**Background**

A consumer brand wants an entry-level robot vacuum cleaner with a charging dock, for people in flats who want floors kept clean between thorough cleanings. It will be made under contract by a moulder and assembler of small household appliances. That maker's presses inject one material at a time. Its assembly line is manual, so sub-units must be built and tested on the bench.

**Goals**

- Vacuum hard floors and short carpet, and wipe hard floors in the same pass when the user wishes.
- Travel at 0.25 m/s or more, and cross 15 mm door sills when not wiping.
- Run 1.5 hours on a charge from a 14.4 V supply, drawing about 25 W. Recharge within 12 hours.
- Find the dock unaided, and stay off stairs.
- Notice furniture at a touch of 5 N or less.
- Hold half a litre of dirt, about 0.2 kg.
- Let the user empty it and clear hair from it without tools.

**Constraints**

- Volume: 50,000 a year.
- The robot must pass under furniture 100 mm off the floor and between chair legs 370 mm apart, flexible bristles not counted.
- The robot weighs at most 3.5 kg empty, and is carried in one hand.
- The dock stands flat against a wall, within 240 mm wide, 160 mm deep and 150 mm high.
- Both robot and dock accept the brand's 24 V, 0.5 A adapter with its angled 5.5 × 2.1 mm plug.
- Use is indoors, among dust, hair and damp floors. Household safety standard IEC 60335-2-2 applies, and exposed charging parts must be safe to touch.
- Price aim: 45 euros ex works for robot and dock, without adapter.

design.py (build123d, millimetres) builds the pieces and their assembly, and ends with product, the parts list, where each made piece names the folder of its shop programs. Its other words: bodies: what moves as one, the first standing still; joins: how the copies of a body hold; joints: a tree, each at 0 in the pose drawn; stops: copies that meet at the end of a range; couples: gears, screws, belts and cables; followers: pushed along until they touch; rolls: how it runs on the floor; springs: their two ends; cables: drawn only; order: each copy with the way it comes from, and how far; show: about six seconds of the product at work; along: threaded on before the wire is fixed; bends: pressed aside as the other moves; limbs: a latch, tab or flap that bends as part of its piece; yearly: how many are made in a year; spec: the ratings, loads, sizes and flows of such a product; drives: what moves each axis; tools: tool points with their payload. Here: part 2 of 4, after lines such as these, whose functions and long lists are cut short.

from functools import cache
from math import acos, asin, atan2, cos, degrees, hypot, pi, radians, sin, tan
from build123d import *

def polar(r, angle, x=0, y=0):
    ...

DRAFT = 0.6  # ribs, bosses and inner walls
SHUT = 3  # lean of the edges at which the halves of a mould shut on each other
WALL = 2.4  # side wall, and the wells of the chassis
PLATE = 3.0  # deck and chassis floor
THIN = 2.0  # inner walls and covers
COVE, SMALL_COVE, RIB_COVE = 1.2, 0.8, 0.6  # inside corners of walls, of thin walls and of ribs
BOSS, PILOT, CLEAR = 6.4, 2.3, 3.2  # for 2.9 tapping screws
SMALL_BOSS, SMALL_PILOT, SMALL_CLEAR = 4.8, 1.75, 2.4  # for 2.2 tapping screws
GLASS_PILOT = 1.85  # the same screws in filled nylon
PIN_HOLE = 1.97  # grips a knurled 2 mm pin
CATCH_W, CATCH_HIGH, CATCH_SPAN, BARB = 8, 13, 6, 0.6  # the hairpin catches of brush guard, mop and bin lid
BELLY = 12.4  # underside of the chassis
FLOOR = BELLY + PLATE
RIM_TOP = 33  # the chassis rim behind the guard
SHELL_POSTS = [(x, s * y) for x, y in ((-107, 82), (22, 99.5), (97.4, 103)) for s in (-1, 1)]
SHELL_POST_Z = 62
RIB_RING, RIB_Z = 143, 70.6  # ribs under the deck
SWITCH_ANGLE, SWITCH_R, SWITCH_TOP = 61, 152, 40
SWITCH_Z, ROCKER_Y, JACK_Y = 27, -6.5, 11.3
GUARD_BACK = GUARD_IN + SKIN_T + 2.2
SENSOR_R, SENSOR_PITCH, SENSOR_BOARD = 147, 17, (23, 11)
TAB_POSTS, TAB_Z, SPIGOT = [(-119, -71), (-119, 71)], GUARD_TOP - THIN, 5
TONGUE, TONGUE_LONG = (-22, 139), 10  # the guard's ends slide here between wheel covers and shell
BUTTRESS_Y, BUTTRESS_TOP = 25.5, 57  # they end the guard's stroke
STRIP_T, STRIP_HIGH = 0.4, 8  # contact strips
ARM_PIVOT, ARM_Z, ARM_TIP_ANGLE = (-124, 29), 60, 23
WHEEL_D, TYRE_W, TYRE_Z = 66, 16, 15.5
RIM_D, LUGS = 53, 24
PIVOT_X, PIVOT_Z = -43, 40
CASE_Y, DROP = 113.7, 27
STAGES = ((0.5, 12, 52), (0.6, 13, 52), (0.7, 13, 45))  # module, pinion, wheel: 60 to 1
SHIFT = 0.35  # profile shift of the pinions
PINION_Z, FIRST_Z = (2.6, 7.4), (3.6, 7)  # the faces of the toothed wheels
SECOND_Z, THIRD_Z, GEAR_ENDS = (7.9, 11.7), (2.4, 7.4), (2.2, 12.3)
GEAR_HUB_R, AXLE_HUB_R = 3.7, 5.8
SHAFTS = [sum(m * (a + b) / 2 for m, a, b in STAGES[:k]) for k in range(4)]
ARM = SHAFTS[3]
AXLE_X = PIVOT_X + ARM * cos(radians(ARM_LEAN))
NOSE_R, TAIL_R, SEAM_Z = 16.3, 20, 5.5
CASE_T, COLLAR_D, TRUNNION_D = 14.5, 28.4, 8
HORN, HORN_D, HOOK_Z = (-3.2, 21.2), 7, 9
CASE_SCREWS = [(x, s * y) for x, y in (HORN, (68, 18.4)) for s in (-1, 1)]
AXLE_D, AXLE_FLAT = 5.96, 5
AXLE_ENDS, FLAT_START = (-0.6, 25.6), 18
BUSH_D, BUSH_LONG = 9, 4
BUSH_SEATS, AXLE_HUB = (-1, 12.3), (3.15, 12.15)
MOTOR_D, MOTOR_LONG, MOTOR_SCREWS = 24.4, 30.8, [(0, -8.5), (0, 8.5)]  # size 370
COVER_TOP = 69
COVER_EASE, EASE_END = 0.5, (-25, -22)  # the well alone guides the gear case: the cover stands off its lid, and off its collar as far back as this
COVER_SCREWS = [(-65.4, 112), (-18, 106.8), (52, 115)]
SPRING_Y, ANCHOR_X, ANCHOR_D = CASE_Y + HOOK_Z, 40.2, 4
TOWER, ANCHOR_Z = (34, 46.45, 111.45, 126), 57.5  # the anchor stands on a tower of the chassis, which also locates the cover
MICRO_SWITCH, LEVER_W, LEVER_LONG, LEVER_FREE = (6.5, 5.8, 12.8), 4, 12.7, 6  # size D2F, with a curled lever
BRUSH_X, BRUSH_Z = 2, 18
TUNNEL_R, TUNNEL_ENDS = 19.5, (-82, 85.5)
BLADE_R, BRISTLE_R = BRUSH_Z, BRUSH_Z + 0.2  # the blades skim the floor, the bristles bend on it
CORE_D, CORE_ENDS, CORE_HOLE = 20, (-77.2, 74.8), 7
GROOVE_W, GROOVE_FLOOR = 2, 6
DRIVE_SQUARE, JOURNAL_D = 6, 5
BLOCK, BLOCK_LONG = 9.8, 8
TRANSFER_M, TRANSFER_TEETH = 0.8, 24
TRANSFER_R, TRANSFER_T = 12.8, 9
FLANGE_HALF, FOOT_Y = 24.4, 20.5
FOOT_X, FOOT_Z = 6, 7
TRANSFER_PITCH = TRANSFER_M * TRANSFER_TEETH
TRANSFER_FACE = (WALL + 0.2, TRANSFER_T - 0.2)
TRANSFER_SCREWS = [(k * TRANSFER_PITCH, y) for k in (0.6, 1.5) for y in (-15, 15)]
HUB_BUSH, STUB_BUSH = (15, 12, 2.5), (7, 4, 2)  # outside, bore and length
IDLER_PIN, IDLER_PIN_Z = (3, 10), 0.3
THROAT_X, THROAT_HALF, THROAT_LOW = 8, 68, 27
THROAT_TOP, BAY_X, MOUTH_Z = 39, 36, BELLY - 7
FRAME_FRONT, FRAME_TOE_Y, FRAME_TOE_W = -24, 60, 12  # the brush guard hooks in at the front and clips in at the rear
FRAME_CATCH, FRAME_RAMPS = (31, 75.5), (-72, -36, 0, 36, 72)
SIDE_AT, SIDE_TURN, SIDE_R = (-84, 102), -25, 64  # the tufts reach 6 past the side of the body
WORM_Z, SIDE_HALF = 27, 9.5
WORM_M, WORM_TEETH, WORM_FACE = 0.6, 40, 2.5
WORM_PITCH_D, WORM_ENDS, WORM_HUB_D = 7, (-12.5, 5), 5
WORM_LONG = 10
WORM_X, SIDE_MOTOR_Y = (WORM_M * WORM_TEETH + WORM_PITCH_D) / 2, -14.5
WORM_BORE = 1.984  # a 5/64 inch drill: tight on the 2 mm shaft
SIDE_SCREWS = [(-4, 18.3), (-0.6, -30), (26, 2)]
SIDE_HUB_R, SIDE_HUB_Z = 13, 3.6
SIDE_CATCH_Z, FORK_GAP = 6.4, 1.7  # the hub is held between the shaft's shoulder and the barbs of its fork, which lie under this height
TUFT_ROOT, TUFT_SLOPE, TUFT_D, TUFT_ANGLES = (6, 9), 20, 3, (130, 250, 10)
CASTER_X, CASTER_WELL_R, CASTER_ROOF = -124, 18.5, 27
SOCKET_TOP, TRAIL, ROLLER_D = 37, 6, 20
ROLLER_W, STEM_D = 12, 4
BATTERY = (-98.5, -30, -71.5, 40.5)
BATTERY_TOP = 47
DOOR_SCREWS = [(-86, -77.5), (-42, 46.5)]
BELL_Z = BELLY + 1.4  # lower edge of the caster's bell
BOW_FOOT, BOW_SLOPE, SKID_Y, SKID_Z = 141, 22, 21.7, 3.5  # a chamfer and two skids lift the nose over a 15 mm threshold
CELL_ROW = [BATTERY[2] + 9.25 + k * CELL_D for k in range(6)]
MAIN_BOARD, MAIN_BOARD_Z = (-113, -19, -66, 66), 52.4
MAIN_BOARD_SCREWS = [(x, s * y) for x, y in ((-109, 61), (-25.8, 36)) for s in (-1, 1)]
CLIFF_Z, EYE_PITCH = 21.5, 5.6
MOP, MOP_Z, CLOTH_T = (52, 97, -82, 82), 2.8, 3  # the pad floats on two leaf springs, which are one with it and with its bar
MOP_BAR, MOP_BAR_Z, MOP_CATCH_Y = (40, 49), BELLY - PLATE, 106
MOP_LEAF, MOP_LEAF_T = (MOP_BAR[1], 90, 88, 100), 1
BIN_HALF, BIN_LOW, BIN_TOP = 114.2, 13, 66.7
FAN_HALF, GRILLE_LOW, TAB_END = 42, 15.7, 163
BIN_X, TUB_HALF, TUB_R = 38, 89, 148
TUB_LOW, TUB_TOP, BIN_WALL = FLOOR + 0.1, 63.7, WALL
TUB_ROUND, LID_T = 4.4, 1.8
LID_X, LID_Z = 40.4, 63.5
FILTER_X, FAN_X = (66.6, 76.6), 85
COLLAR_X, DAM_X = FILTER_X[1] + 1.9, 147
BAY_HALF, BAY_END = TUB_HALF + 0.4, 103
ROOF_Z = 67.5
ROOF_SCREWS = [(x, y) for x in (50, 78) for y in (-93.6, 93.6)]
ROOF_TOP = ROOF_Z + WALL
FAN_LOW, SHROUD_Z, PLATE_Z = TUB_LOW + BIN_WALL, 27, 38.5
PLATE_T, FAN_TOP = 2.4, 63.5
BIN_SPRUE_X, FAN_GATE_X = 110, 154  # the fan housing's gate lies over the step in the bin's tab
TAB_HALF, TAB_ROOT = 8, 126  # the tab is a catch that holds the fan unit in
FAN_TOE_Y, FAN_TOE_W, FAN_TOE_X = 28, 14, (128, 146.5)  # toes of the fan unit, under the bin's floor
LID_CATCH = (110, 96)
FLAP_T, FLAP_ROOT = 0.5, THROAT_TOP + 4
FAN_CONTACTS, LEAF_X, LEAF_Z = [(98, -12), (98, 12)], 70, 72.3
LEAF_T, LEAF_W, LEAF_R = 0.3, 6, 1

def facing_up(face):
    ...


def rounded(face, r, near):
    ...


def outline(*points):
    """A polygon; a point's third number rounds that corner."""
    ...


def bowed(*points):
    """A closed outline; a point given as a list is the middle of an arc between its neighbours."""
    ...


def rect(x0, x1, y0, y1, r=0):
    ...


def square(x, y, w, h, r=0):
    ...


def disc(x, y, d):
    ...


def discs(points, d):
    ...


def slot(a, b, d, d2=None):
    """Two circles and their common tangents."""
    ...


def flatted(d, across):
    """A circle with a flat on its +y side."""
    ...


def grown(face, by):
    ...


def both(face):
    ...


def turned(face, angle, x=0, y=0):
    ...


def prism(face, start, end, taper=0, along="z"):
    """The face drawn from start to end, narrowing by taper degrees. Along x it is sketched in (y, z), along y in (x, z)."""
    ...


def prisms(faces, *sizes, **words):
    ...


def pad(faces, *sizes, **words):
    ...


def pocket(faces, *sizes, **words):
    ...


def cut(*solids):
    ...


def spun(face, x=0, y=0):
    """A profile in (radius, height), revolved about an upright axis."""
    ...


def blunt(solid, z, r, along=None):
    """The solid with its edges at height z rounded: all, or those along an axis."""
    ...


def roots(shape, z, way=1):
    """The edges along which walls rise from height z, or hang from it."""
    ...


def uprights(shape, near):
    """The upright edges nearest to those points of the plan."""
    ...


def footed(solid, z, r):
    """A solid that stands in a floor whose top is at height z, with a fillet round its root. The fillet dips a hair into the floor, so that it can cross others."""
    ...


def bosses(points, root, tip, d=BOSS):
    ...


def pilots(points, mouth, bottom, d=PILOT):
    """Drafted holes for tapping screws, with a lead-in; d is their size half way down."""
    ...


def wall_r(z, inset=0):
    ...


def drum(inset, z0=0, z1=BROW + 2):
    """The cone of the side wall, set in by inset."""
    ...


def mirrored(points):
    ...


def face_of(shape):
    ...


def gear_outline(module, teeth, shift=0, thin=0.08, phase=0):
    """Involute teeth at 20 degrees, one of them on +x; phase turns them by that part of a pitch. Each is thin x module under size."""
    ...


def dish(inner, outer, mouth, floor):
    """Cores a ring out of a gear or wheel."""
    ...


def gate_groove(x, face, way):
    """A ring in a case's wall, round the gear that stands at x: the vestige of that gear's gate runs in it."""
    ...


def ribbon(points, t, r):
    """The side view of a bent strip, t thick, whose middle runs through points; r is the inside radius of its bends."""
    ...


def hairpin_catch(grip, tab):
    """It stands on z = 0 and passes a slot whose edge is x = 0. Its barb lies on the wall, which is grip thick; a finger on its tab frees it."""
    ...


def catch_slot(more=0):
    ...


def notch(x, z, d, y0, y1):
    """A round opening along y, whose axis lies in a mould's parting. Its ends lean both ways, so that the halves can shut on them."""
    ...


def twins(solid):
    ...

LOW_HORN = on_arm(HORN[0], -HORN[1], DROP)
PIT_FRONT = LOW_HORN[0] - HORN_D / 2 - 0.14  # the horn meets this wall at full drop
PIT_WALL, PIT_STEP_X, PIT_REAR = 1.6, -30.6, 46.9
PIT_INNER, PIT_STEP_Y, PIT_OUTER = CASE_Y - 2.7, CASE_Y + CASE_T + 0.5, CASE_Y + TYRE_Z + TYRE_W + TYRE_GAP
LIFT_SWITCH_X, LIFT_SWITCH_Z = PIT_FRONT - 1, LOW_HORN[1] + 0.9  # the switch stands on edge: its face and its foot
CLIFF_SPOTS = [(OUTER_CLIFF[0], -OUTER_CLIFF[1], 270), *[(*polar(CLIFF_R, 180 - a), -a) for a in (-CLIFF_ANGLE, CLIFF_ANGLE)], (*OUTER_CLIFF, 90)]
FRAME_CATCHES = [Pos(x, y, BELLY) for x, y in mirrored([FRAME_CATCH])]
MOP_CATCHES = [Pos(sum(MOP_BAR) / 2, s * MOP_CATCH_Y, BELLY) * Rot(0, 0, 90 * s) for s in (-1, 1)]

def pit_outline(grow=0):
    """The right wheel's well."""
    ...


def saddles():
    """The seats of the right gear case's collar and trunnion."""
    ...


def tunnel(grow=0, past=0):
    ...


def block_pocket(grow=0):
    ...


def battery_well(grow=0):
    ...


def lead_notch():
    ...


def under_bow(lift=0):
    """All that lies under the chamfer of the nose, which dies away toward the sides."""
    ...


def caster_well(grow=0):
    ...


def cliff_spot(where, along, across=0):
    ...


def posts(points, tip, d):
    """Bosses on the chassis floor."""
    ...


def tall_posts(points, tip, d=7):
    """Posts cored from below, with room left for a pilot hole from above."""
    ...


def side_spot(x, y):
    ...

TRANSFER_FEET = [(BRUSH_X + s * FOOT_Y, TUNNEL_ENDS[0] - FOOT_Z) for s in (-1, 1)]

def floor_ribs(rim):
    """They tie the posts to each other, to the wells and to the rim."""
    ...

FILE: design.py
def make_chassis():
    rear, front, ahead = wall_r(FLOOR, WALL + 0.3), 151.4, Pos(-0.8, 0)
    with BuildPart() as chassis:
        # floor, brush tunnel, throat, bin bay and the wells of battery and caster
        plan = face_of(ahead * disc(0, 0, 2 * front) + (disc(0, 0, 2 * rear) & rect(7, 170, -170, 170)) - disc(186, 0, 172))
        pad(plan, BELLY, FLOOR)
        bay = outline((BAY_X - 2.2, BAY_HALF), (BAY_END, BAY_HALF, COVE + WALL), (BAY_END, 113), (BAY_END - WALL, 113), (BAY_END - WALL, BAY_HALF + WALL, COVE),
                      (BAY_X - 2.2, BAY_HALF + WALL))
        pad(both(bay), FLOOR, ROOF_Z, DRAFT)
        pad(rect(BAY_X - 2.2, BAY_X, -BAY_HALF - 1, BAY_HALF + 1), FLOOR, THROAT_TOP, DRAFT)
        pad(rect(THROAT_X - 2, BAY_X - 1, -THROAT_HALF - 2.2, THROAT_HALF + 2.2), FLOOR, THROAT_TOP, DRAFT)
        fillet(uprights(chassis, mirrored([(BAY_X, BAY_HALF), (BAY_X - 2.2, THROAT_HALF + 2.2)])), COVE)
        vault = tunnel(THIN).fuse(block_pocket(WALL)).solid()
        end = max(vault.faces().filter_by(lambda f: f.normal_at().Y > 0.9), key=lambda f: f.area)
        seam = [e for e in end.edges() if abs(e.center().X - BRUSH_X) < BLOCK and BELLY + 1 < e.center().Z < BRUSH_Z + BLOCK]
        add([vault.fillet(COVE, seam), battery_well(WALL), caster_well(THIN)])
        fillet(roots(chassis, FLOOR), COVE)
        cheeks = [e for e in chassis.edges().filter_by(GeomType.ELLIPSE) if abs(abs(e.center().Y) - THROAT_HALF - THIN) < 0.5 and e.length > 20]
        fillet(cheeks, SMALL_COVE)  # where the throat's sides meet the tunnel

        # bow, rim, ribs, and two buttresses, which take a hard knock off the guard
        rim = lambda r, a, b, t=WALL: bowed(polar(r, a), list(polar(r, (a + b) / 2)), polar(r, b), polar(r - t, b), list(polar(r - t, (a + b) / 2)), polar(r - t, a))
        bow = under_bow(PLATE - 0.2) & prism(ahead * disc(0, 0, 2 * front - WALL), FLOOR - 1, 30)
        hold = (prism(ahead * disc(0, 0, 2 * (front - WALL)), BELLY, RIM_TOP, -DRAFT) - under_bow(PLATE - 0.25)).solid()
        brim = [e for e in hold.edges() if e.geom_type == GeomType.BSPLINE]
        add([bow, prism(ahead * rim(front, 115, 245, 2 * WALL), FLOOR, RIM_TOP, DRAFT) - hold.fillet(COVE, brim)])
        pad(both(rim(rear - 0.8, 47.5, 51)), FLOOR, RIM_TOP, DRAFT)
        add([footed(prism(slot(a, b, 1.6), FLOOR - 0.5, FLOOR + 9, DRAFT), FLOOR, RIB_COVE) & prism(plan, BELLY, RIM_TOP) for a, b in floor_ribs(front - 1)])
        buttress = prism(rect(2 - front, ARM_PIVOT[0], BUTTRESS_Y - 1.3, BUTTRESS_Y + 1.3), FLOOR - 0.5, BUTTRESS_TOP, DRAFT)
        add(twins(footed(buttress, FLOOR, COVE) & drum(GUARD_BACK + 0.02)))

        # walls of the wheel wells, each with a box for its lift switch
        deep, wide, _ = MICRO_SWITCH
        box = prism(rect(LIFT_SWITCH_X - deep - THIN, PIT_FRONT, SPRING_Y - wide / 2 - THIN, SPRING_Y + wide / 2 + THIN, 1), FLOOR - 0.5, PIVOT_Z, DRAFT)
        pit = prism(pit_outline(PIT_WALL), BELLY, PIVOT_Z, DRAFT)
        add(twins(pit) + twins(footed(pit, FLOOR, SMALL_COVE) & prism(plan, BELLY, PIVOT_Z)) + twins(footed(box, FLOOR, SMALL_COVE)))
        pad(both(square(COVER_SCREWS[2][0] - 2.5, COVER_SCREWS[2][1], 5, 6.6)), PIVOT_Z, FLOOR, -DRAFT)  # web to the rear post

        # posts
        posts(SHELL_POSTS, SHELL_POST_Z, 10)
        pocket(discs(SHELL_POSTS, 6.4), SHELL_POST_Z - WALL, BELLY, -DRAFT)
        pocket(discs(SHELL_POSTS, CLEAR), SHELL_POST_Z - WALL, SHELL_POST_Z)
        for points, tip in ((mirrored(COVER_SCREWS), PIVOT_Z), (ROOF_SCREWS, ROOF_Z), (MAIN_BOARD_SCREWS, MAIN_BOARD_Z)):
            tall_posts(points, tip)
            pilots(points, tip, tip - 9)
        for points, seat, thick in ((TAB_POSTS, TAB_Z - 0.05, THIN), (mirrored([ARM_PIVOT]), ARM_Z - 0.05, WALL)):
            tall_posts(points, seat + 2, 8.4)
            pocket([face_of(disc(x, y, 10) - disc(x, y, SPIGOT)) for x, y in points], seat, seat + 3)
            pad(discs(points, SPIGOT), seat, seat + thick + 0.2)
            pocket(discs(points, 3), seat, seat + thick + 0.2)
            pilots(points, seat, seat + thick - 9.5)
        side_tip = WORM_Z - THIN
        for points, tip in ((TRANSFER_FEET, BRUSH_Z + FOOT_X), ([side_spot(*p) for p in SIDE_SCREWS], side_tip)):
            posts(points, tip, 6)
            pilots(points, tip, BELLY + 1.2)
        pocket(disc(*SIDE_AT, 8), BELLY, FLOOR)
        bosses(DOOR_SCREWS, FLOOR - 0.5, 20.5, SMALL_BOSS)
        pilots(DOOR_SCREWS, BELLY, 19.2, SMALL_PILOT)

        # the hollows, and the skids under the bow
        toe = BRUSH_X + TUNNEL_R
        throat = prism(outline((THROAT_X, 45), (THROAT_X + 0.3, 14), (toe, 14), (BAY_X - 1, THROAT_LOW), (BAY_X + 1, THROAT_LOW), (BAY_X + 1, 45)), -80,
                       80, along="y")
        under = prism(outline((toe + 2.2, BELLY), (BAY_X - 2, BELLY), (BAY_X - 2.2, THROAT_LOW - 4, SMALL_COVE)), -80, 80, along="y")
        cut(throat & prism(rect(0, 50, -THROAT_HALF, THROAT_HALF), THROAT_TOP + 1, 12, DRAFT),
            under & prism(rect(0, 50, -THROAT_HALF, THROAT_HALF), BELLY, 30, DRAFT))
        cut(tunnel(past=3), block_pocket(), battery_well(), caster_well())
        cut(under_bow())
        skid = outline((-BOW_FOOT - 1, BELLY + 1.2), (CASTER_X - 1, SKID_Z, 8), (CASTER_X + 9, SKID_Z, 8), (CASTER_X + 22, BELLY + 1.2))
        add([prism(skid, -30, 30, along="y") & prism(square(CASTER_X, y, 60, WALL), BELLY + 2, 0, DRAFT) for y in (-SKID_Y, SKID_Y)])
        fillet([e for e in roots(chassis, BELLY, -1) if e.length > 20], RIB_COVE)
        pad([rect(BAY_X - 1, BIN_X + 0.5, y - 1, y + 1) for y in (-80, 80)], FLOOR, 22, DRAFT)  # the bin stops on these

        # wheel wells, each with a seat for its lift switch and a tower for its spring
        seat = rect(LIFT_SWITCH_X - deep - 0.05, LIFT_SWITCH_X + 0.05, SPRING_Y - wide / 2 - 0.05, SPRING_Y + wide / 2 + 0.05)
        pocket(both(pit_outline()), BELLY, PIVOT_Z, DRAFT)
        pocket(both(seat), LIFT_SWITCH_Z, PIVOT_Z, -DRAFT)
        pocket(both(grown(seat, -1)), LIFT_SWITCH_Z, FLOOR, DRAFT)
        pocket(both(square(LIFT_SWITCH_X - deep - 1, SPRING_Y, 4, 2)), LIFT_SWITCH_Z, PIVOT_Z, -DRAFT)
        cut(*[room for solid in (*saddles(), lever_window()) for room in twins(solid)])
        x0, x1, y0, y1 = TOWER
        pad(both(rect(x0, x1 + 1, y0 - 1, y1, 1.8)), PIVOT_Z, BELLY, DRAFT)
        pad(both(rect(*TOWER, 1.8)), PIVOT_Z, ANCHOR_Z, DRAFT)
        pocket(both(rect(x0 + 1.6, x1 - 1.6, y0 + 1.6, y1 - 1.6, 0.8)), BELLY, ANCHOR_Z - THIN, DRAFT)
        pad(both(disc(ANCHOR_X, SPRING_Y, ANCHOR_D)), ANCHOR_Z, COVER_TOP - PIT_WALL - 0.3, DRAFT)
        pad(both(rect(ANCHOR_X, x1 - 1, SPRING_Y - 0.8, SPRING_Y + 0.8)), ANCHOR_Z, ANCHOR_Z + 3)  # the hook lies on this

        # caster socket, vents and lead hole of the battery well
        bosses([(CASTER_X, 0)], CASTER_ROOF + 1, SOCKET_TOP, 8.4)
        pocket(disc(CASTER_X, 0, STEM_D + 0.15), CASTER_ROOF, SOCKET_TOP)
        pocket([square(-64, y, 44, 3, 1) for y in range(-60, 29, 8)], BATTERY_TOP, BATTERY_TOP + WALL)
        cut(lead_notch())

        # cliff sensors: two light tubes with a blind between them, a screw boss and a peg each
        screws, pegs = ([cliff_spot(at, s * SENSOR_PITCH / 2) for at in CLIFF_SPOTS] for s in (-1, 1))
        eyes, under_pins = [(cliff_spot(at, -EYE_PITCH / 2), cliff_spot(at, EYE_PITCH / 2)) for at in CLIFF_SPOTS], CLIFF_Z - 2.2
        pad([slot(a, b, 7.4) for a, b in eyes], FLOOR, under_pins, 1)
        pocket([disc(*p, 4.2) for tubes in eyes for p in tubes], under_pins, BELLY, 1)
        pad([slot(cliff_spot(at, 0, -2), cliff_spot(at, 0, 2), 1.2) for at in CLIFF_SPOTS], under_pins, CLIFF_Z)
        bosses(screws, FLOOR - 0.5, CLIFF_Z, SMALL_BOSS)
        pilots(screws, CLIFF_Z, FLOOR, SMALL_PILOT)
        bosses(pegs, FLOOR - 0.5, CLIFF_Z, SMALL_BOSS)
        pad(discs(pegs, 2), CLIFF_Z, CLIFF_Z + 2.2, 2)

        # grooves of the switch plate, slots for the transfer case and for the toes and catches of brush guard and mop
        groove = outline((SWITCH_R - 4.2, 18.2), (SWITCH_R - 2, 18.2), (SWITCH_R - 2, 20), (SWITCH_R, 20), (SWITCH_R, 18.2), (SWITCH_R + 1.8, 18.2),
                         (SWITCH_R + 1.8, 21.9), (SWITCH_R - 4.2, 21.9))
        pad([turned(f, SWITCH_ANGLE) for f in both(groove)], FLOOR, SWITCH_TOP - 6, DRAFT)
        pocket([rect(BRUSH_X - FLANGE_HALF - 0.2, BRUSH_X + FLANGE_HALF + 0.2, TUNNEL_ENDS[0] - 3, TUNNEL_ENDS[0]),
                rect(BRUSH_X - 13.6, BRUSH_X + 13.6, TUNNEL_ENDS[0] - 14.4, TUNNEL_ENDS[0] - 1),
                *both(square(FRAME_FRONT + 2.05, FRAME_TOE_Y, 4.1, FRAME_TOE_W + 0.3))], BELLY, FLOOR + COVE)
        cut(*[place * prism(catch_slot(), 0, PLATE + COVE) for place in FRAME_CATCHES + MOP_CATCHES])
    return chassis.part


def lever_window():
    return prism(square(PIT_FRONT - 0.75, SPRING_Y, 2.5, LEVER_W + 0.4), LOW_HORN[1] - 3, PIVOT_Z + 1, -SHUT)


def cover_form(inset=0):
    """The right wheel cover; with inset, the room under it."""
    top, low = COVER_TOP - inset, PIVOT_Z - bool(inset)
    slope = 1.4 * inset
    grow, edge = PIT_WALL - 0.28 - inset, SMALL_COVE + PIT_WALL - inset
    arch = prism(outline((-70, low), (52, low), (52 - slope, 45), (30 - slope / 3, top, 12), (-8 + slope / 3, top, 12), (-35 + slope, 41.5), (-70, 41.5)),
                 100, 160, along="y")
    over_wheel = (arch & prism(grown(rect(PIT_STEP_X, PIT_REAR, CASE_Y + 4, PIT_OUTER, 2.4), grow), low, top + 1, DRAFT)).solid()
    brim = [e for f in over_wheel.faces() if abs(f.normal_at().Z) < 0.1 for e in f.edges() if e.bounding_box().min.Z > low + 1]
    inner, outer = PIT_INNER - COVER_EASE, PIT_STEP_Y + COVER_EASE
    plan = outline((PIT_FRONT, inner, 1.8), (EASE_END[0], inner, 6), (EASE_END[1], PIT_INNER, 6), (PIT_REAR, PIT_INNER, 1.8), (PIT_REAR, outer, 1.8), (PIT_FRONT, outer, 1.8))
    over_case = prism(grown(plan, grow), low, top, DRAFT)
    return over_wheel.fillet(edge, brim).fuse(blunt(over_case, top, edge))


def make_right_wheel_cover():
    """Its roof shuts the spring's hook in."""
    deep, wide, high = MICRO_SWITCH
    shelf = LIFT_SWITCH_X - deep - THIN
    with BuildPart() as cover:
        add(cover_form())
        pad([slot(p, (min(max(p[0], PIT_FRONT), 46), max(p[1], CASE_Y - 2)), 7.4) for p in COVER_SCREWS], PIVOT_Z, PIVOT_Z + THIN)
        pad(rect(shelf, PIT_FRONT, SPRING_Y - 4.5, SPRING_Y + 4.5, 1), PIVOT_Z, PIVOT_Z + THIN)
        pad(square(*TONGUE, 1.4, 7, 0.4), TAB_Z - 0.05, 50, -DRAFT)  # the guard's end slides on this
        cut(cover_form(PIT_WALL))
        cut(*saddles())
        pocket(discs(COVER_SCREWS, CLEAR), PIVOT_Z, PIVOT_Z + THIN)
        pad(rect(AXLE_X, AXLE_X + 2, CASE_Y - 3, CASE_Y + 4.5), WHEEL_D / 2 + TAIL_R + 0.02, COVER_TOP - 1, -DRAFT)  # the gear case bears on this
        pad(square(LIFT_SWITCH_X - 4, SPRING_Y, 1.6, wide + 0.2), PIVOT_Z, LIFT_SWITCH_Z + high + 0.05)  # locates the cover, and keeps the lift switch down
        pad(square(shelf + 1, SPRING_Y, 1.6, 5, 0.5), PIVOT_Z + THIN, PIVOT_Z + 14, DRAFT)  # the sensors' leads run behind this
        pad(square(PIVOT_X + 5, CASE_Y + CASE_T, 8, 2), COVER_TOP - 1.2, RIB_Z - 0.15)  # a rib of the shell backs the trunnion's saddle here
    return cover.part


def make_left_wheel_cover():
    with BuildPart() as cover:
        add(make_right_wheel_cover().mirror(Plane.XZ))
    return cover.part


RISER = [(BAY_X - WALL + (z - THROAT_TOP) * tan(radians(SHUT)), z) for z in (THROAT_TOP, ROOF_TOP)]  # foot and head of the front wall's outer face


def make_bay_roof():
    """Roof and front wall of the bin's bay, and the top of the throat."""
    (x0, top), half = RISER[1], BAY_HALF + 2
    bays = [k * (half - 1.6) / 2 for k in range(-2, 3)]
    with BuildPart() as roof:
        pad([rect(x0, BAY_END + 3, -half, half)] + [slot((x, y), (x, y * 0.9), 7.4) for x, y in ROOF_SCREWS], ROOF_Z, top)
        riser = outline(*RISER, *[(x + 1.9, z) for x, z in RISER[::-1]])
        add(prism(riser, -half, half, along="y") & prism(rect(0, 60, 0.1 - BAY_HALF, BAY_HALF - 0.1), top, THROAT_TOP, DRAFT))
        pad(rect(THROAT_X - 2, BAY_X - 1, -THROAT_HALF - 2, THROAT_HALF + 2), THROAT_TOP, THROAT_TOP + THIN)
        fillet([max(ShapeList(edges).filter_by(Axis.Y), key=lambda e: e.length) for edges in (roots(roof, ROOF_Z, -1), roots(roof, THROAT_TOP + THIN))], THIN / 2)
        ribs = [slot((x, bays[0]), (x, bays[-1]), 1.2) for x in (x0 + 5, 63)] + [slot((x0 + 5, y), (63, y), 1.2) for y in bays]
        ribs += [slot((x0 + 5, a), (63, b), 1.2) for pair in zip(bays, bays[1:]) for a, b in (pair, pair[::-1])]
        pad(ribs, top, top + 2.2)
        pad([slot((63, y), (BAY_END, y), 1.2) for y in bays], top, top + 2.2)
        keeper = outline((LID_X + 6, ROOF_Z), (LID_X + 8, TUB_TOP + LID_T + 0.2), (BAY_END - 4, TUB_TOP + LID_T + 0.2), (BAY_END + 2, ROOF_Z))
        add([prism(keeper, y - 0.7, y + 0.7, along="y") for y in (-65, 65)])  # they keep the bin's lid shut
        pocket([rect(LEAF_X + 8, BAY_END + 1, y - 4, y + 4, 1) for _, y in FAN_CONTACTS] + discs(ROOF_SCREWS, CLEAR), ROOF_Z, top + 3)
        bosses([(LEAF_X, y) for _, y in FAN_CONTACTS], top - 0.5, LEAF_Z, 5.4)
        pilots([(LEAF_X, y) for _, y in FAN_CONTACTS], LEAF_Z, ROOF_Z, SMALL_PILOT)
    return roof.part


def leaf_line():
    """The middle of a leaf contact in the side view, from its screw."""
    x, low = FAN_CONTACTS[0][0] - LEAF_X, FAN_TOP + LID_T + STRIP_T - LEAF_Z + LEAF_T / 2 - 0.07
    return [(-5, LEAF_T / 2), (5, LEAF_T / 2), (x, low), (x + 4, low + 2.2)]


def make_leaf_contact():
    with BuildPart() as leaf:
        pad(ribbon(leaf_line(), LEAF_T, LEAF_R), -LEAF_W / 2, LEAF_W / 2, along="y")
        pocket(disc(0, 0, SMALL_CLEAR), -1, 1)
    return leaf.part


def make_battery_door():
    with BuildPart() as door:
        pad([grown(rect(*BATTERY, 2), 1.5)] + [slot((x, y), (x, y * 0.8), 14) for x, y in DOOR_SCREWS], BELLY - THIN, BELLY)
        pad(face_of(grown(rect(*BATTERY, 2), -0.3) - grown(rect(*BATTERY, 2), -1.6)), BELLY, BELLY + 2.2)
        pad([rect(BATTERY[0] + 1, BATTERY[1] - 1, y - 0.6, y + 0.6) for y in CELL_ROW], BELLY, BELLY + 2.2)
        pocket(discs(DOOR_SCREWS, SMALL_CLEAR), BELLY - THIN, BELLY)
    return door.part


def make_switch_plate():
    """Sketched flat: x across, y up, its outer face on z = 0."""
    with BuildPart() as plate:
        pad(rect(-19.9, 19.9, FLOOR, SWITCH_TOP), -1.9, 0)
        pocket([square(ROCKER_Y, SWITCH_Z, 19.4, 12.9), disc(JACK_Y, SWITCH_Z, 8.1)], -2, 0)  # the panel cut-out of a KCD1-101
    return plate.part


def make_mop_plate():
    (x0, x1, y0, y1), end = MOP_LEAF, MOP_CATCH_Y - CATCH_SPAN + 1.2
    leaf = outline((x0, MOP_BAR_Z), (x1, MOP_Z), (x1, MOP_Z + MOP_LEAF_T), (x0, MOP_BAR_Z + MOP_LEAF_T))
    with BuildPart() as plate:
        pad(rect(*MOP_BAR, -end, end), MOP_BAR_Z, BELLY)
        add([place * hairpin_catch(PLATE, 6) for place in MOP_CATCHES])
        add(twins(prism(leaf, y0, y1, along="y")))
        pad([rect(*MOP, 5), rect(x1, MOP[1], -y1, y1)], MOP_Z, MOP_Z + THIN)
        pad([slot((x, MOP[2] + 4), (x, MOP[3] - 4), 1.2) for x in (MOP[0] + 2, MOP[0] + 14)], MOP_Z + THIN, MOP_Z + THIN + 2.4)
    return plate.part


def make_mop_cloth():
    with BuildPart() as cloth:
        pad(grown(rect(*MOP, 5), 1), MOP_Z - CLOTH_T, MOP_Z)
    return cloth.part


def make_caster_fork():
    """Its slots grip the roller's pin and are open below, so that both pull out by hand."""
    top, half, axle = CASTER_ROOF - 0.1, ROLLER_W / 2 + 0.3, ROLLER_D / 2
    throat = outline((TRAIL - 1.375, axle), (TRAIL - 1.375, axle - 1), (TRAIL - 2.2, axle - 5), (TRAIL + 2.2, axle - 5), (TRAIL + 1.375, axle - 1),
                     (TRAIL + 1.375, axle))
    with BuildPart() as fork:
        add(spun(outline((0, top), (5, top), (5, top - 2.4), (16.9, top - 2.4, 2.5), (17.4, BELL_Z), (15.7, BELL_Z), (15.2, top - 4.4, 1), (4, top - 4.4),
                         (3.9, 20.2), (0, 20.2))))
        cheek_side = outline((-9, top - 3), (TRAIL + 4.5, top - 3), (TRAIL + 4.5, 5.5, 3.5), (TRAIL - 4.5, 5.5, 3.5))
        for s in (-1, 1):
            add(prism(cheek_side, 0, s * 12, along="y") & prism(square(0, s * (half + 1.3), 40, 2.9), top - 3, 5, DRAFT))
        pocket(disc(0, 0, STEM_D - 0.04), 19, top)
        pocket([disc(TRAIL, axle, 2.96), throat, rect(TRAIL - 0.75, TRAIL + 0.75, axle, axle + 10)], -12, 12, along="y")  # the slit lets the throat spring open
    return fork.part


def make_caster_roller():
    r, half = ROLLER_D / 2, ROLLER_W / 2
    with BuildPart() as roller:
        add(spun(bowed((1.58, -half), (r - 1.6, -half), [r, 0], (r - 1.6, half), (1.58, half))))
        dish(3.4, r - 3.2, half, 1)
        dish(3.4, r - 3.2, -half, -1)
    return roller.part


STEM_LONG, STEM_HEAD_D, STEM_HEAD_T = 17, 7, 1.6


def make_caster_stem():
    """Knurled where the fork grips it."""
    with BuildPart() as stem:
        add(spun(outline((0, -STEM_LONG), (STEM_D / 2 - 0.4, -STEM_LONG), (STEM_D / 2, 0.7 - STEM_LONG), (STEM_D / 2, 0), (STEM_HEAD_D / 2, 0),
                         (STEM_HEAD_D / 2, STEM_HEAD_T, 0.5), (0, STEM_HEAD_T))))
    return stem.part


# ---------------------------------------------------------------- wheel modules

def case_outline(grow=0):
    return slot((0, 0), (ARM, 0), 2 * (NOSE_R + grow), 2 * (TAIL_R + grow))


def case_lugs():
    return [slot((x, y), (x - 5 * (x > 0), y * 0.65), HORN_D if x < 0 else 6) for x, y in CASE_SCREWS]


GEAR_PINS, GEAR_PIN_Z, GEAR_PIN_LONG = [(x, 0) for x in SHAFTS[1:3]], -0.4, 14


def make_gear_case():
    with BuildPart() as case:
        pad(case_outline(), SEAM_Z, 0, 1)
        pad(case_lugs(), SEAM_Z - THIN, SEAM_Z)
        pad(case_outline(-1.05), SEAM_Z, SEAM_Z + 1.2)  # lapped seam
        pad(disc(0, 0, COLLAR_D + 2.6), 0, -2.3, 1)
        pad(disc(0, 0, COLLAR_D), -2.3, -6, 1)
        pad(discs(GEAR_PINS, 5) + [disc(ARM, 0, BUSH_D + 3.6)], 0, -2.3)
        cut(blunt(prism(case_outline(-THIN), SEAM_Z + 1.2, THIN, 1), THIN, THIN / 2))
        pocket(disc(0, 0, MOTOR_D + 0.2), 0, -6, -1)
        pocket([disc(0, 0, 6.5)] + discs(MOTOR_SCREWS, CLEAR), 0, THIN)
        pocket(discs(GEAR_PINS, 1.98), GEAR_PIN_Z, THIN)
        gate_groove(SHAFTS[1], THIN, -1)
        pocket(disc(ARM, 0, BUSH_D - 0.04), THIN, BUSH_SEATS[0])
        pocket(discs(CASE_SCREWS, SMALL_CLEAR), 0, SEAM_Z)
    return case.part


def make_gear_case_lid():
    inner = CASE_T - THIN
    with BuildPart() as lid:
        pad(case_outline(0.15), CASE_T, SEAM_Z, 1)
        pad(case_lugs(), inner, CASE_T)
        bosses(CASE_SCREWS, inner, SEAM_Z, SMALL_BOSS)
        pad(disc(0, 0, TRUNNION_D), CASE_T, CASE_T + 3)
        pad(disc(ARM, 0, BUSH_D + 3.6), CASE_T, CASE_T + 3)
        pad(discs(GEAR_PINS, 5), CASE_T, CASE_T + 0.2)
        cut(blunt(prism(case_outline(-THIN + 0.1), SEAM_Z, inner, 1), inner, THIN / 2))
        pocket(case_outline(-0.97), SEAM_Z, SEAM_Z + 1.3)
        pocket(disc(0, 0, TRUNNION_D - 4), inner, CASE_T + 1.4, 1)
        pocket(discs(GEAR_PINS, 2.05), inner, GEAR_PIN_Z + GEAR_PIN_LONG + 0.1)
        gate_groove(SHAFTS[2], inner, 1)
        pocket(disc(ARM, 0, BUSH_D - 0.01), inner, BUSH_SEATS[1] + BUSH_LONG, DRAFT)
        pocket(disc(ARM, 0, AXLE_D + 1.2), BUSH_SEATS[1] + BUSH_LONG, CASE_T + 3, 5)
        pilots(CASE_SCREWS, SEAM_Z, inner - 0.5, GLASS_PILOT)
    return lid.part


def make_motor_pinion():
    module, teeth, _ = STAGES[0]
    with BuildPart() as pinion:
        pad(gear_outline(module, teeth, SHIFT), *PINION_Z)
        pocket(disc(0, 0, 1.96), *PINION_Z)
    return pinion.part


def make_first_gear():
    (module, _, teeth), (next_module, next_teeth, _) = STAGES[:2]
    with BuildPart() as gear:
        pad(gear_outline(module, teeth, -SHIFT, phase=0.5), *FIRST_Z)
        dish(GEAR_HUB_R, 10.4, FIRST_Z[0], FIRST_Z[1] - 1.8)
        pad(gear_outline(next_module, next_teeth, SHIFT), FIRST_Z[1], GEAR_ENDS[1])
        pad(disc(0, 0, 2 * GEAR_HUB_R), GEAR_ENDS[0], FIRST_Z[0])
        pocket(disc(0, 0, 2.1), *GEAR_ENDS)
    return gear.part


def make_second_gear():
    (module, _, teeth), (next_module, next_teeth, _) = STAGES[1:]
    with BuildPart() as gear:
        pad(gear_outline(module, teeth, -SHIFT, phase=0.5), *SECOND_Z)
        dish(GEAR_HUB_R, 12.6, SECOND_Z[1], SECOND_Z[0] + 1.8)
        pad(gear_outline(next_module, next_teeth, SHIFT), GEAR_ENDS[0], SECOND_Z[0])
        pad(disc(0, 0, 2 * GEAR_HUB_R), SECOND_Z[1], GEAR_ENDS[1])
        pocket(disc(0, 0, 2.1), *GEAR_ENDS)
    return gear.part


def make_axle_gear():
    module, _, teeth = STAGES[2]
    with BuildPart() as gear:
        pad(gear_outline(module, teeth, -SHIFT), *THIRD_Z)
        pocket(disc(0, 0, 24.8), THIRD_Z[0], THIRD_Z[1] - 2, 3)
        pad(disc(0, 0, 2 * AXLE_HUB_R), AXLE_HUB[0], THIRD_Z[1], -1)
        pad(disc(0, 0, 8), THIRD_Z[1], AXLE_HUB[1], DRAFT)
        pocket(disc(0, 0, AXLE_D - 0.04), *AXLE_HUB)
        pocket(disc(0, 0, AXLE_D + 0.6), AXLE_HUB[0], AXLE_HUB[0] + 0.8, 22)
    return gear.part


AXLE_TAP, AXLE_DRILL, AXLE_CHAMFER = 6, 8.5, 0.4


def make_axle():
    """Knurled where the gear grips it; its flat drives the hub."""
    (a, b), r = AXLE_ENDS, AXLE_D / 2
    with BuildPart() as axle:
        add(spun(outline((0, a), (r - AXLE_CHAMFER, a), (r, a + AXLE_CHAMFER), (r, b - AXLE_CHAMFER), (r - AXLE_CHAMFER, b), (1.5, b), (1.5, b - AXLE_TAP),
                         (1.25, b - AXLE_TAP), (1.25, b - AXLE_DRILL + 0.75), (0, b - AXLE_DRILL))))
        pocket(rect(-4, 4, AXLE_FLAT - r, 4), FLAT_START, b)
    return axle.part


HUB_START, HUB_WEB = FLAT_START + 0.3, AXLE_ENDS[1]
HUB_MID, HUB_FACE, SPOKES = TYRE_Z + TYRE_W / 2, HUB_WEB + 0.4, 6


def make_wheel_hub():
    r, a, b, web = RIM_D / 2, TYRE_Z, TYRE_Z + TYRE_W, HUB_WEB
    with BuildPart() as hub:
        add(spun(outline((0, HUB_START), (5.2, HUB_START), (5.3, HUB_FACE - THIN, THIN / 2), (r - 1.9, HUB_FACE - THIN, THIN / 2), (r - 1.7, a), (r - 0.1, a),
                         (r, HUB_MID - 0.8), (r + 0.5, HUB_MID), (r, HUB_MID + 0.8),
                         (r - 0.1, b), (r - 1.7, b), (r - 1.9, HUB_FACE, THIN / 2), (5.3, HUB_FACE, THIN / 2), (5.3, web + THIN), (0, web + THIN))))
        spoke = footed(prism(slot((6, 0), (r - 1.5, 0), 1.4), web, b - 1.5, DRAFT), HUB_FACE, RIB_COVE)
        add([Rot(0, 0, k * 360 / SPOKES) * spoke for k in range(SPOKES)])
        pocket(flatted(AXLE_D + 0.17, AXLE_FLAT + 0.17), HUB_START, web, DRAFT)
        pocket(disc(0, 0, CLEAR), web, b)
    return hub.part


def make_tyre():
    r, a, b, tread = RIM_D / 2 - 0.6, TYRE_Z, TYRE_Z + TYRE_W, WHEEL_D / 2
    with BuildPart() as tyre:
        add(spun(outline((r, a), (tread - 1.2, a), (tread, a + 1.2), (tread, b - 1.2), (tread - 1.2, b), (r, b), (r, HUB_MID + 0.9), (r + 0.6, HUB_MID),
                         (r, HUB_MID - 0.9))))
        notch = outline((tread - 1.9, -1.3), (tread + 1, -2.1), (tread + 1, 2.1), (tread - 1.9, 1.3))
        pocket([turned(notch, k * 360 / LUGS) for k in range(LUGS)], a, HUB_MID)
        pocket([turned(notch, (k + 0.5) * 360 / LUGS) for k in range(LUGS)], HUB_MID, b)
    return tyre.part


# ---------------------------------------------------------------- main brush (the case's frame: origin on the brush axis, x up, z outboard)

BRUSH_MOTOR_SCREWS = [(2 * TRANSFER_PITCH + y, x) for x, y in MOTOR_SCREWS]


def transfer_outline(grow=0):
    return slot((0, 0), (2 * TRANSFER_PITCH, 0), 2 * (TRANSFER_R + grow), 2 * (TRANSFER_R + 1.2 + grow))


def foot_holes():
    return prisms(discs([(-FOOT_Y, FOOT_Z), (FOOT_Y, FOOT_Z)], CLEAR), FOOT_X, 70, along="x")


def countersinks(points, face, way):
    """Seats for ISO 10642 M3 screws."""
    cut(*[spun(outline((0, face), (3.4, face), (1.6, face + way * 1.8), (1.6, face + way * 4), (0, face + way * 4)), x, y) for x, y in points])


def make_transfer_case():
    """Its gears run in grease, on a steel pin and in two bushes."""
    with BuildPart() as case:
        pad(outline((BELLY - BRUSH_Z, -FLANGE_HALF), (10, -FLANGE_HALF, 4), (22, -10), (22, 10), (10, FLANGE_HALF, 4),
                    (BELLY - BRUSH_Z, FLANGE_HALF)), 0, WALL)  # shuts the tunnel's end
        pad(transfer_outline(), 0, TRANSFER_T, 1)
        pad(discs(TRANSFER_SCREWS, SMALL_BOSS), 0, TRANSFER_T, 1)
        pad([rect(FOOT_X, FOOT_X + WALL, y - 3.6, y + 3.6) for y in (-FOOT_Y, FOOT_Y)], WALL, FOOT_Z + 4, DRAFT)
        cut(blunt(prism(transfer_outline(-1.7), TRANSFER_T, WALL, 1), WALL, SMALL_COVE))
        pilots(TRANSFER_SCREWS, TRANSFER_T, 1.5, GLASS_PILOT)
        pocket([disc(0, 0, HUB_BUSH[0] - 0.04), disc(TRANSFER_PITCH, 0, IDLER_PIN[0] - 0.03), disc(2 * TRANSFER_PITCH, 0, 7.1)], 0, WALL)
        gate_groove(TRANSFER_PITCH, WALL, -1)
        countersinks(BRUSH_MOTOR_SCREWS, WALL, -1)
        cut(*foot_holes())
    return case.part


def make_transfer_cover():
    top = TRANSFER_T + THIN
    with BuildPart() as cover:
        pad([transfer_outline(-0.1)] + [slot(p, (p[0], 0), 5.4) for p in TRANSFER_SCREWS], TRANSFER_T, top)
        pad(disc(TRANSFER_PITCH, 0, 6), top, top + 0.8)
        pocket(discs(TRANSFER_SCREWS, SMALL_CLEAR) + [disc(0, 0, STUB_BUSH[0] - 0.04)], TRANSFER_T, top)
        pocket(disc(TRANSFER_PITCH, 0, IDLER_PIN[0] + 0.05), TRANSFER_T, IDLER_PIN_Z + IDLER_PIN[1] + 0.1)
    return cover.part

def transfer_gear(hub_r, phase=0):
    pad(gear_outline(TRANSFER_M, TRANSFER_TEETH, phase=phase), *TRANSFER_FACE)
    dish(hub_r, 7.2, TRANSFER_FACE[1], TRANSFER_FACE[0] + 2)


def make_brush_motor_gear():
    with BuildPart() as gear:
        transfer_gear(4)
        pocket(flatted(3.96, 3.46), 0, TRANSFER_T)
    return gear.part


def make_brush_idler():
    with BuildPart() as gear:
        transfer_gear(3.6, 0.5)
        pocket(disc(0, 0, IDLER_PIN[0] + 0.12), 0, TRANSFER_T)
    return gear.part


def make_brush_gear():
    with BuildPart() as gear:
        transfer_gear(5.4)
        pad(disc(0, 0, HUB_BUSH[1] - 0.15), 0, TRANSFER_FACE[0])
        pad(disc(0, 0, STUB_BUSH[1] - 0.12), TRANSFER_FACE[1], TRANSFER_T + THIN)
        pocket(square(0, 0, DRIVE_SQUARE + 0.1, DRIVE_SQUARE + 0.1, 0.5), 0, 6.8, DRAFT)
    return gear.part


CORE_LONG = CORE_ENDS[1] - CORE_ENDS[0]


def core_section():
    face = disc(0, 0, CORE_D) - square(0, 0, CORE_HOLE, CORE_HOLE, 0.8)
    return face_of(face - [turned(rect(GROOVE_FLOOR, CORE_D, -GROOVE_W / 2, GROOVE_W / 2), a) for a in range(0, 360, 90)])


def make_brush_core():
    with BuildPart() as core:
        pad(core_section(), 0, CORE_LONG)
    return core.part


def brush_end():
    """A hair guard on z = 0 to 3, with a square plug for the core."""
    pad(disc(0, 0, 26), 0, 3)
    pad(square(0, 0, CORE_HOLE + 0.04, CORE_HOLE + 0.04, 0.8), 0, -3)
    pad(square(0, 0, CORE_HOLE + 0.04, CORE_HOLE + 0.04, 0.8), -3, -9, 1)


def make_brush_drive_end():
    with BuildPart() as end:
        brush_end()
        pad(square(0, 0, DRIVE_SQUARE, DRIVE_SQUARE, 0.8), 3, 10.8, DRAFT)
        pocket(disc(0, 0, 3.6), -9, 9, 2)
    return end.part


def make_brush_idle_end():
    shoulder = TUNNEL_ENDS[1] - CORE_ENDS[1] - 0.2
    with BuildPart() as end:
        brush_end()
        pad(disc(0, 0, 8), 3, shoulder, 1)
        pad(disc(0, 0, JOURNAL_D), shoulder, shoulder + 6.5)
        pocket(disc(0, 0, 4), -9, shoulder + 4, 2.5)
    return end.part


def make_brush_bearing():
    with BuildPart() as block:
        pad(square(0, 0, BLOCK, BLOCK, 1.5), 0, BLOCK_LONG, DRAFT)
        pocket(disc(0, 0, JOURNAL_D + 0.15), 0, BLOCK_LONG - 1.3)
    return block.part


def make_brush_blade():
    """Sketched flat: x out from the brush's axis, y along it."""
    with BuildPart() as blade:
        pad(rect(GROOVE_FLOOR, BLADE_R, 0, CORE_LONG, 0.6), -GROOVE_W / 2, GROOVE_W / 2)
    return blade.part


def funnel(grow=0):
    side = outline((BRUSH_X - 19.5 - grow, BELLY), (BRUSH_X + 21.5 + grow, BELLY), (BRUSH_X + 14.5 + grow, MOUTH_Z), (BRUSH_X - 14.5 - grow, MOUTH_Z))
    return prism(side, -90, 90, along="y") & prism(rect(-40, 40, TUNNEL_ENDS[0] + 1.55 - grow / 2, TUNNEL_ENDS[1] - 5.5 + grow / 2), BELLY, MOUTH_Z, DRAFT)


def make_brush_guard():
    """It comes off without a tool at each cleaning."""
    lock, x, low = TUNNEL_ENDS[1] + BLOCK_LONG + 0.2, FRAME_FRONT, BELLY - THIN
    toe = outline((x + 0.1, BELLY), (x + 1.7, BELLY), (x + 1.6, FLOOR + 1.7, 0.6), (x - 1.5, FLOOR + 1.7), (x - 1.5, FLOOR + 0.05), (x + 0.1, FLOOR + 0.05))
    ramp = outline((x, BELLY - 0.9), (BRUSH_X - 17.3, MOUTH_Z), (BRUSH_X - 16, MOUTH_Z), (BRUSH_X - 21, BELLY - 0.9))
    with BuildPart() as guard:
        pad([rect(x, BAY_X - 1, TUNNEL_ENDS[0] + 0.15, TUNNEL_ENDS[1] + 3, 3), rect(BRUSH_X - 8, BRUSH_X + 8, 80, lock + 9, 3)], low, BELLY)
        pocket(outline((x, low), (x + 1.6, low), (x, BELLY - 0.9)), -100, 100, along="y")
        add(funnel(2.8))
        fillet([edge for edge in roots(guard, low, -1) if edge.center().Y > TUNNEL_ENDS[0] + 1], THIN / 2)
        add([prism(ramp, -90, 90, along="y") & prism(square(x, y, 30, 1.8), BELLY, MOUTH_Z, 1) for y in FRAME_RAMPS])  # they ride over a threshold's edge
        cut(funnel())
        pad(rect(BRUSH_X - 3.4, BRUSH_X + 3.4, lock, lock + 2), BELLY, BRUSH_Z + 3, DRAFT)  # keeps the bearing block on the brush
        add(twins(prism(toe, -90, 90, along="y") & prism(square(x, FRAME_TOE_Y, 10, FRAME_TOE_W), BELLY, FLOOR + 2, 1)))
        cut(*[place * prism(rect(1.2 - CATCH_SPAN, 10, -CATCH_W / 2 - 1, CATCH_W / 2 + 1), -THIN, 0) for place in FRAME_CATCHES])
        add([place * hairpin_catch(PLATE, 6) for place in FRAME_CATCHES])
    return guard.part


def make_scraper():
    with BuildPart() as lip:
        pad(rect(0, 12.4, -77, 77, 0.6), 0, 1)
    return lip.part


def make_felt_seal():
    """A wiper that just touches the hair guard and keeps hair out of the transfer case; the brush guard shuts its open side."""
    low = BELLY - BRUSH_Z + 0.3
    with BuildPart() as felt:
        pad(outline((low, -12), (12, -12, 10), (12, 12, 10), (low, 12), (low, 6), (6, 6, 5), (6, -6, 5), (low, -6)), -2, 0)
    return felt.part


# ---------------------------------------------------------------- side brush

def side_rooms(grow=0):
    """Rooms of the worm wheel and the worm, and of the motor."""
    gears = disc(0, 0, 27 + 2 * grow) + rect(WORM_X - 5.2 - grow, WORM_X + 5.2 + grow, SIDE_MOTOR_Y + 1.7 - grow, 6.5 + grow, 1 + grow)
    return face_of(gears), rect(WORM_X - 10.15 - grow, WORM_X + 10.15 + grow, SIDE_MOTOR_Y - 25.15 - grow, SIDE_MOTOR_Y + 0.15 + grow, grow and 1 + grow)


def side_notches():
    return [notch(WORM_X, WORM_Z, d, SIDE_MOTOR_Y + a, SIDE_MOTOR_Y + b) for d, a, b in ((6.1, -1, 3), (10.2, -27.3, -24))]


def side_half(way, bore):
    face, floor, (gears, motor) = WORM_Z + way * SIDE_HALF, WORM_Z + way * 7.55, side_rooms()
    plan = facing_up(Face(Face.fuse(*side_rooms(1.7)).face().outer_wire()))
    add(blunt(prism(plan, WORM_Z, face, 1), face, THIN))
    pad([slot(screw, wall, 7) for screw, wall in zip(SIDE_SCREWS, ((-3, 14), (3.4, -30), (22, 2)))], WORM_Z, WORM_Z + way * THIN)
    bearing = prism(disc(0, 0, 9.6), WORM_Z + way * 2.2, face, -1)
    cut(blunt(prism(gears, WORM_Z, floor, 1) - bearing, floor, SMALL_COVE), blunt(prism(motor, WORM_Z, floor, 1), floor, SMALL_COVE, Axis.Y))
    pocket(disc(0, 0, bore), WORM_Z + way * 2.2, face, DRAFT)
    cut(*side_notches())
    pocket(discs(SIDE_SCREWS, CLEAR), WORM_Z - THIN, WORM_Z + THIN)


def make_side_gear_case():
    with BuildPart() as case:
        side_half(-1, 6.2)
    return case.part


def make_side_gear_cover():
    with BuildPart() as cover:
        side_half(1, 6.2)
        pocket(square(WORM_X, SIDE_MOTOR_Y - 22.4, 13, 4, 1), WORM_Z + 7, WORM_Z + SIDE_HALF)  # for the motor's tags
    return cover.part


def make_worm_wheel():
    """Straight teeth, thinned for the worm's lead; one with its shaft, which ends in a square fork. Two slides of the mould shape the fork's barbs."""
    z = SIDE_CATCH_Z
    barbs = outline((-2.05, z), (2.05, z), (2.5, z - 0.45), (2.5, z - 0.8), (1.6, z - 2), (-1.6, z - 2), (-2.5, z - 0.8), (-2.5, z - 0.45))
    with BuildPart() as wheel:
        pad(gear_outline(WORM_M, WORM_TEETH, thin=0.12, phase=0.5), WORM_Z - WORM_FACE / 2, WORM_Z + WORM_FACE / 2)
        pad(disc(0, 0, 8.4), WORM_Z - 2.05, WORM_Z + 2.05)
        pad(disc(0, 0, 6.05), WORM_Z + 2, WORM_Z + 8, DRAFT)
        pad(disc(0, 0, 6.05), WORM_Z - 2, 11, DRAFT)
        pad(square(0, 0, 4.1, 4.1, 0.4), 11, z)
        pad(barbs, -1.5, 1.5, along="y")
        pocket(disc(0, 0, 3.2), WORM_Z + 8, 16, 1)
        pocket(rect(-FORK_GAP / 2, FORK_GAP / 2, -4, 4), 14.5, z - 3)
    return wheel.part


WORM_LEAD = pi * WORM_M
WORM_TIP_R = WORM_PITCH_D / 2 + WORM_M
WORM_ROOT_R = WORM_PITCH_D / 2 - 1.25 * WORM_M
WORM_GROOVE = 0.5


def make_worm():
    """Single start, right hand, along z; a ridge lies on -x at z = 0."""
    (a, b), flank = WORM_ENDS, (WORM_TIP_R + 0.2 - WORM_ROOT_R) * tan(radians(20))
    section = outline((WORM_ROOT_R, -WORM_GROOVE / 2), (WORM_TIP_R + 0.2, -WORM_GROOVE / 2 - flank), (WORM_TIP_R + 0.2, WORM_GROOVE / 2 + flank),
                      (WORM_ROOT_R, WORM_GROOVE / 2))
    turn = Solid.sweep(Plane.XZ.location * section, Wire([Edge.make_helix(WORM_LEAD, WORM_LEAD, WORM_PITCH_D / 2)]), is_frenet=True)
    with BuildPart() as worm:
        add(Rot(0, 0, 37) * spun(outline((WORM_BORE / 2, a), (WORM_HUB_D / 2, a), (WORM_HUB_D / 2, b - WORM_LONG), (WORM_TIP_R, b - WORM_LONG), (WORM_TIP_R, b),
                                         (WORM_BORE / 2, b))))
        for k in range(-4, 4):
            cut(Pos(0, 0, k * WORM_LEAD) * turn)
    return worm.part


def tuft_root():
    return Pos(TUFT_ROOT[0], 0, TUFT_ROOT[1]) * Rot(0, 90 + TUFT_SLOPE, 0)


def make_side_brush_hub():
    """Round, so that a sill or a cord finds nothing stiff to catch on."""
    r, low = SIDE_HUB_R, SIDE_HUB_Z
    channel = tuft_root() * prism(slot((0, 0), (-7, 0), TUFT_D + 0.05, TUFT_D + 0.3), -4, 12) & prism(rect(TUFT_ROOT[0] - 0.55, 30, -5, 5), 0, 15)
    with BuildPart() as hub:
        add(spun(outline((0, 11), (r - 0.2, 11, 1), (r, low), (r - 1.7, low), (r - 1.9, 9), (4, 9), (3.9, SIDE_CATCH_Z), (0, SIDE_CATCH_Z))))
        pad([turned(rect(3.6, r - 1, -2.9, 2.9, 0.5), a) for a in TUFT_ANGLES], 10, low, 1)
        cut(*[Rot(0, 0, a) * channel for a in TUFT_ANGLES])
        pocket(square(0, 0, 4.2, 4.2, 0.4), 11, SIDE_CATCH_Z - 0.5)
    return hub.part


# ---------------------------------------------------------------- bin and fan unit

def tub_outline(grow=0):
    face = face_of(rect(BIN_X, 170, -TUB_HALF, TUB_HALF) & disc(0, 0, 2 * TUB_R))
    return grown(face.fillet_2d(TUB_ROUND, face.vertices()), grow)


def dust_room():
    """Two walls part it from the fan unit, and each ends in a stop for the filter. Its front corners lie under the lid's knuckles."""
    x, y, wall, stop = BIN_X + BIN_WALL, TUB_HALF - BIN_WALL, FAN_HALF + 2.1, (FILTER_X[0] - 1.9, FAN_HALF - 3.5)
    r, corner = TUB_R - BIN_WALL, TUB_ROUND - BIN_WALL
    rear = [((r * r - side * side) ** 0.5, side) for side in (y, (y + wall) / 2, wall)]
    right = [(x, y), rear[0], list(rear[1]), rear[2], (stop[0], wall), stop, (COLLAR_X, stop[1])]
    plan = bowed(*right, *[type(p)((p[0], -p[1])) for p in right[::-1]])
    plan = rounded(rounded(plan, 4.6, mirrored([(x, y)])), corner, mirrored([rear[0], rear[2]]))
    return blunt(prism(plan, TUB_TOP, FAN_LOW, DRAFT), FAN_LOW, COVE)


def fan_pocket(grow=0):
    return rect(FILTER_X[0] - 0.55 - grow, 175, -FAN_HALF - 0.75 - grow, FAN_HALF + 0.75 + grow)


def inlet(grow=0):
    return rect(2 - THROAT_HALF - grow, THROAT_HALF - 2 + grow, THROAT_LOW - grow, THROAT_TOP + grow, 2 + grow)


def lid_pin_holes(reach=0):
    return [prism(disc(LID_X, LID_Z, PIN_HOLE), s * (TUB_HALF - 3.2), s * (TUB_HALF + 1 + reach), along="y") for s in (-1, 1)]


def bin_wings():
    return prism(outline((-BIN_HALF - 0.5, BELLY), (BIN_HALF + 0.5, BELLY), (BIN_HALF - 0.2, 75), (0.2 - BIN_HALF, 75)), BAY_END + 0.4, 170, along="x")


def hinge_notch():
    return prism(rect(BIN_X - 1, LID_X + 3, 2.9 - TUB_HALF, TUB_HALF - 2.9), LID_Z - 2.05, BIN_TOP)


LID_CATCHES = [Pos(LID_CATCH[0], s * LID_CATCH[1], TUB_TOP) * Rot(0, 0, 90 * s) * Rot(180, 0, 0) for s in (-1, 1)]


def make_bin():
    """The dust room, with a pocket for filter and fan unit, behind a curved face that follows the body."""
    floor = TUB_LOW + BIN_WALL
    with BuildPart() as dust_bin:
        add(drum(0, BIN_LOW, BIN_TOP) & bin_wings())
        cut(drum(2.2, 0, TUB_TOP - THIN), prism(disc(0, 0, 2 * wall_r(TUB_TOP, 2)), TUB_TOP, BIN_TOP, -1))
        pocket(rect(100, 170, -48, 48), BELLY, TUB_LOW)
        add(blunt(prism(tub_outline(), TUB_TOP, TUB_LOW, DRAFT), TUB_LOW, COVE + BIN_WALL))
        add(prism(fan_pocket(THIN), TUB_TOP, TUB_LOW, DRAFT) & drum(1.1))  # the pocket's walls run on to the curved face
        gap_ends = uprights(dust_bin, mirrored([(r - 7, FAN_HALF + WALL) for r in (TUB_R, wall_r(TUB_TOP))]))
        fillet(roots(dust_bin, TUB_TOP - THIN, -1) + gap_ends, COVE)
        cut(dust_room(), blunt(prism(fan_pocket(), BIN_TOP, floor, DRAFT), floor, COVE, Axis.X))
        pocket(face_of(rect(145, 175, -FAN_HALF - 0.2, FAN_HALF + 0.2) - disc(0, 0, 2 * wall_r(floor, 2.5))), floor + COVE, TUB_LOW)  # the grille stands here
        pad(disc(BIN_SPRUE_X, 0, 3.6), TUB_LOW, BIN_LOW, 10)  # the sprue is cut off here
        lip, top = wall_r(GRILLE_LOW) + 0.1, GRILLE_LOW + 0.7
        tab = outline((148, TUB_LOW), (148, TUB_LOW - 2), (TAB_END, TUB_LOW - 2), (TAB_END, TUB_LOW - 0.4), (lip + 0.6, top), (lip, top), (lip, TUB_LOW))
        pocket(both(rect(TAB_ROOT, 170, TAB_HALF, TAB_HALF + 1.5, 0.7)) + [rect(151, 170, -TAB_HALF - 1, TAB_HALF + 1)], TUB_LOW, floor)
        add(prism(tab, -20, 20, along="y") & prism(outline((140, -TAB_HALF), (TAB_END, -TAB_HALF, 4), (TAB_END, TAB_HALF, 4), (140, TAB_HALF)), 0, floor))
        pocket(both(rect(FAN_TOE_X[1] - 0.3, 170, FAN_TOE_Y - FAN_TOE_W / 2 - 0.3, FAN_TOE_Y + FAN_TOE_W / 2 + 0.3)), TUB_LOW, floor)
        cut(*[place * prism(catch_slot(1.4), 0, THIN + COVE) for place in LID_CATCHES])
        cut(hinge_notch())
        for s in (-1, 1):
            pad(bowed((LID_X - 2.4, 61), (LID_X + 2.4, 61), (LID_X + 2.4, LID_Z), [LID_X, LID_Z + 2.4], (LID_X - 2.4, LID_Z)), s * (TUB_HALF - 2.9),
                s * (TUB_HALF - 0.1), along="y")
        cut(*lid_pin_holes())
        pocket(inlet(), BIN_X - 1, BIN_X + 3, along="x")
    return dust_bin.part


def make_bin_lid():
    """Two catches keep it shut, and its lip laps the wall of the dust room."""
    half = TUB_HALF - 3.1
    plan = (rect(LID_X + 4, 170, -TUB_HALF, TUB_HALF) + rect(LID_X, 60, -half, half)) & disc(0, 0, 2 * (TUB_R + 2))
    lip = (tub_outline(-BIN_WALL - 0.25) - tub_outline(-BIN_WALL - 1.45)) & rect(LID_X + 8, 170, FAN_HALF + 4.6, 100)
    with BuildPart() as lid:
        pad(face_of(plan - rect(FAN_X - 0.4, 170, -FAN_HALF - 0.6, FAN_HALF + 0.6)), TUB_TOP, TUB_TOP + LID_T)
        pad(both(face_of(lip)), TUB_TOP, TUB_TOP - 2.5)
        add([place * prism(rect(-CATCH_SPAN - 3, 1.2 - CATCH_SPAN, -CATCH_W / 2 - 1, CATCH_W / 2 + 1), -LID_T, 0) for place in LID_CATCHES])
        add([place * hairpin_catch(THIN, BIN_TOP - TUB_TOP) for place in LID_CATCHES])
        pad(disc(LID_X, LID_Z, 4), -half, half, along="y")
        for s in (-1, 1):
            pocket(disc(LID_X, LID_Z, 2.1), s * half, s * (half - 6), along="y")
    return lid.part


def make_inlet_flap():
    """Glued along its top edge inside the bin. The draught lifts it; when the fan stops it falls shut and keeps the dirt in."""
    with BuildPart() as flap:
        pad(rect(-THROAT_HALF - 1, THROAT_HALF + 1, THROAT_LOW - 3, FLAP_ROOT + 5, 2), 0, FLAP_T)
    return flap.part


def make_inlet_gasket():
    with BuildPart() as gasket:
        pad(face_of(inlet(5.5) - inlet()), 0, 4)
    return gasket.part
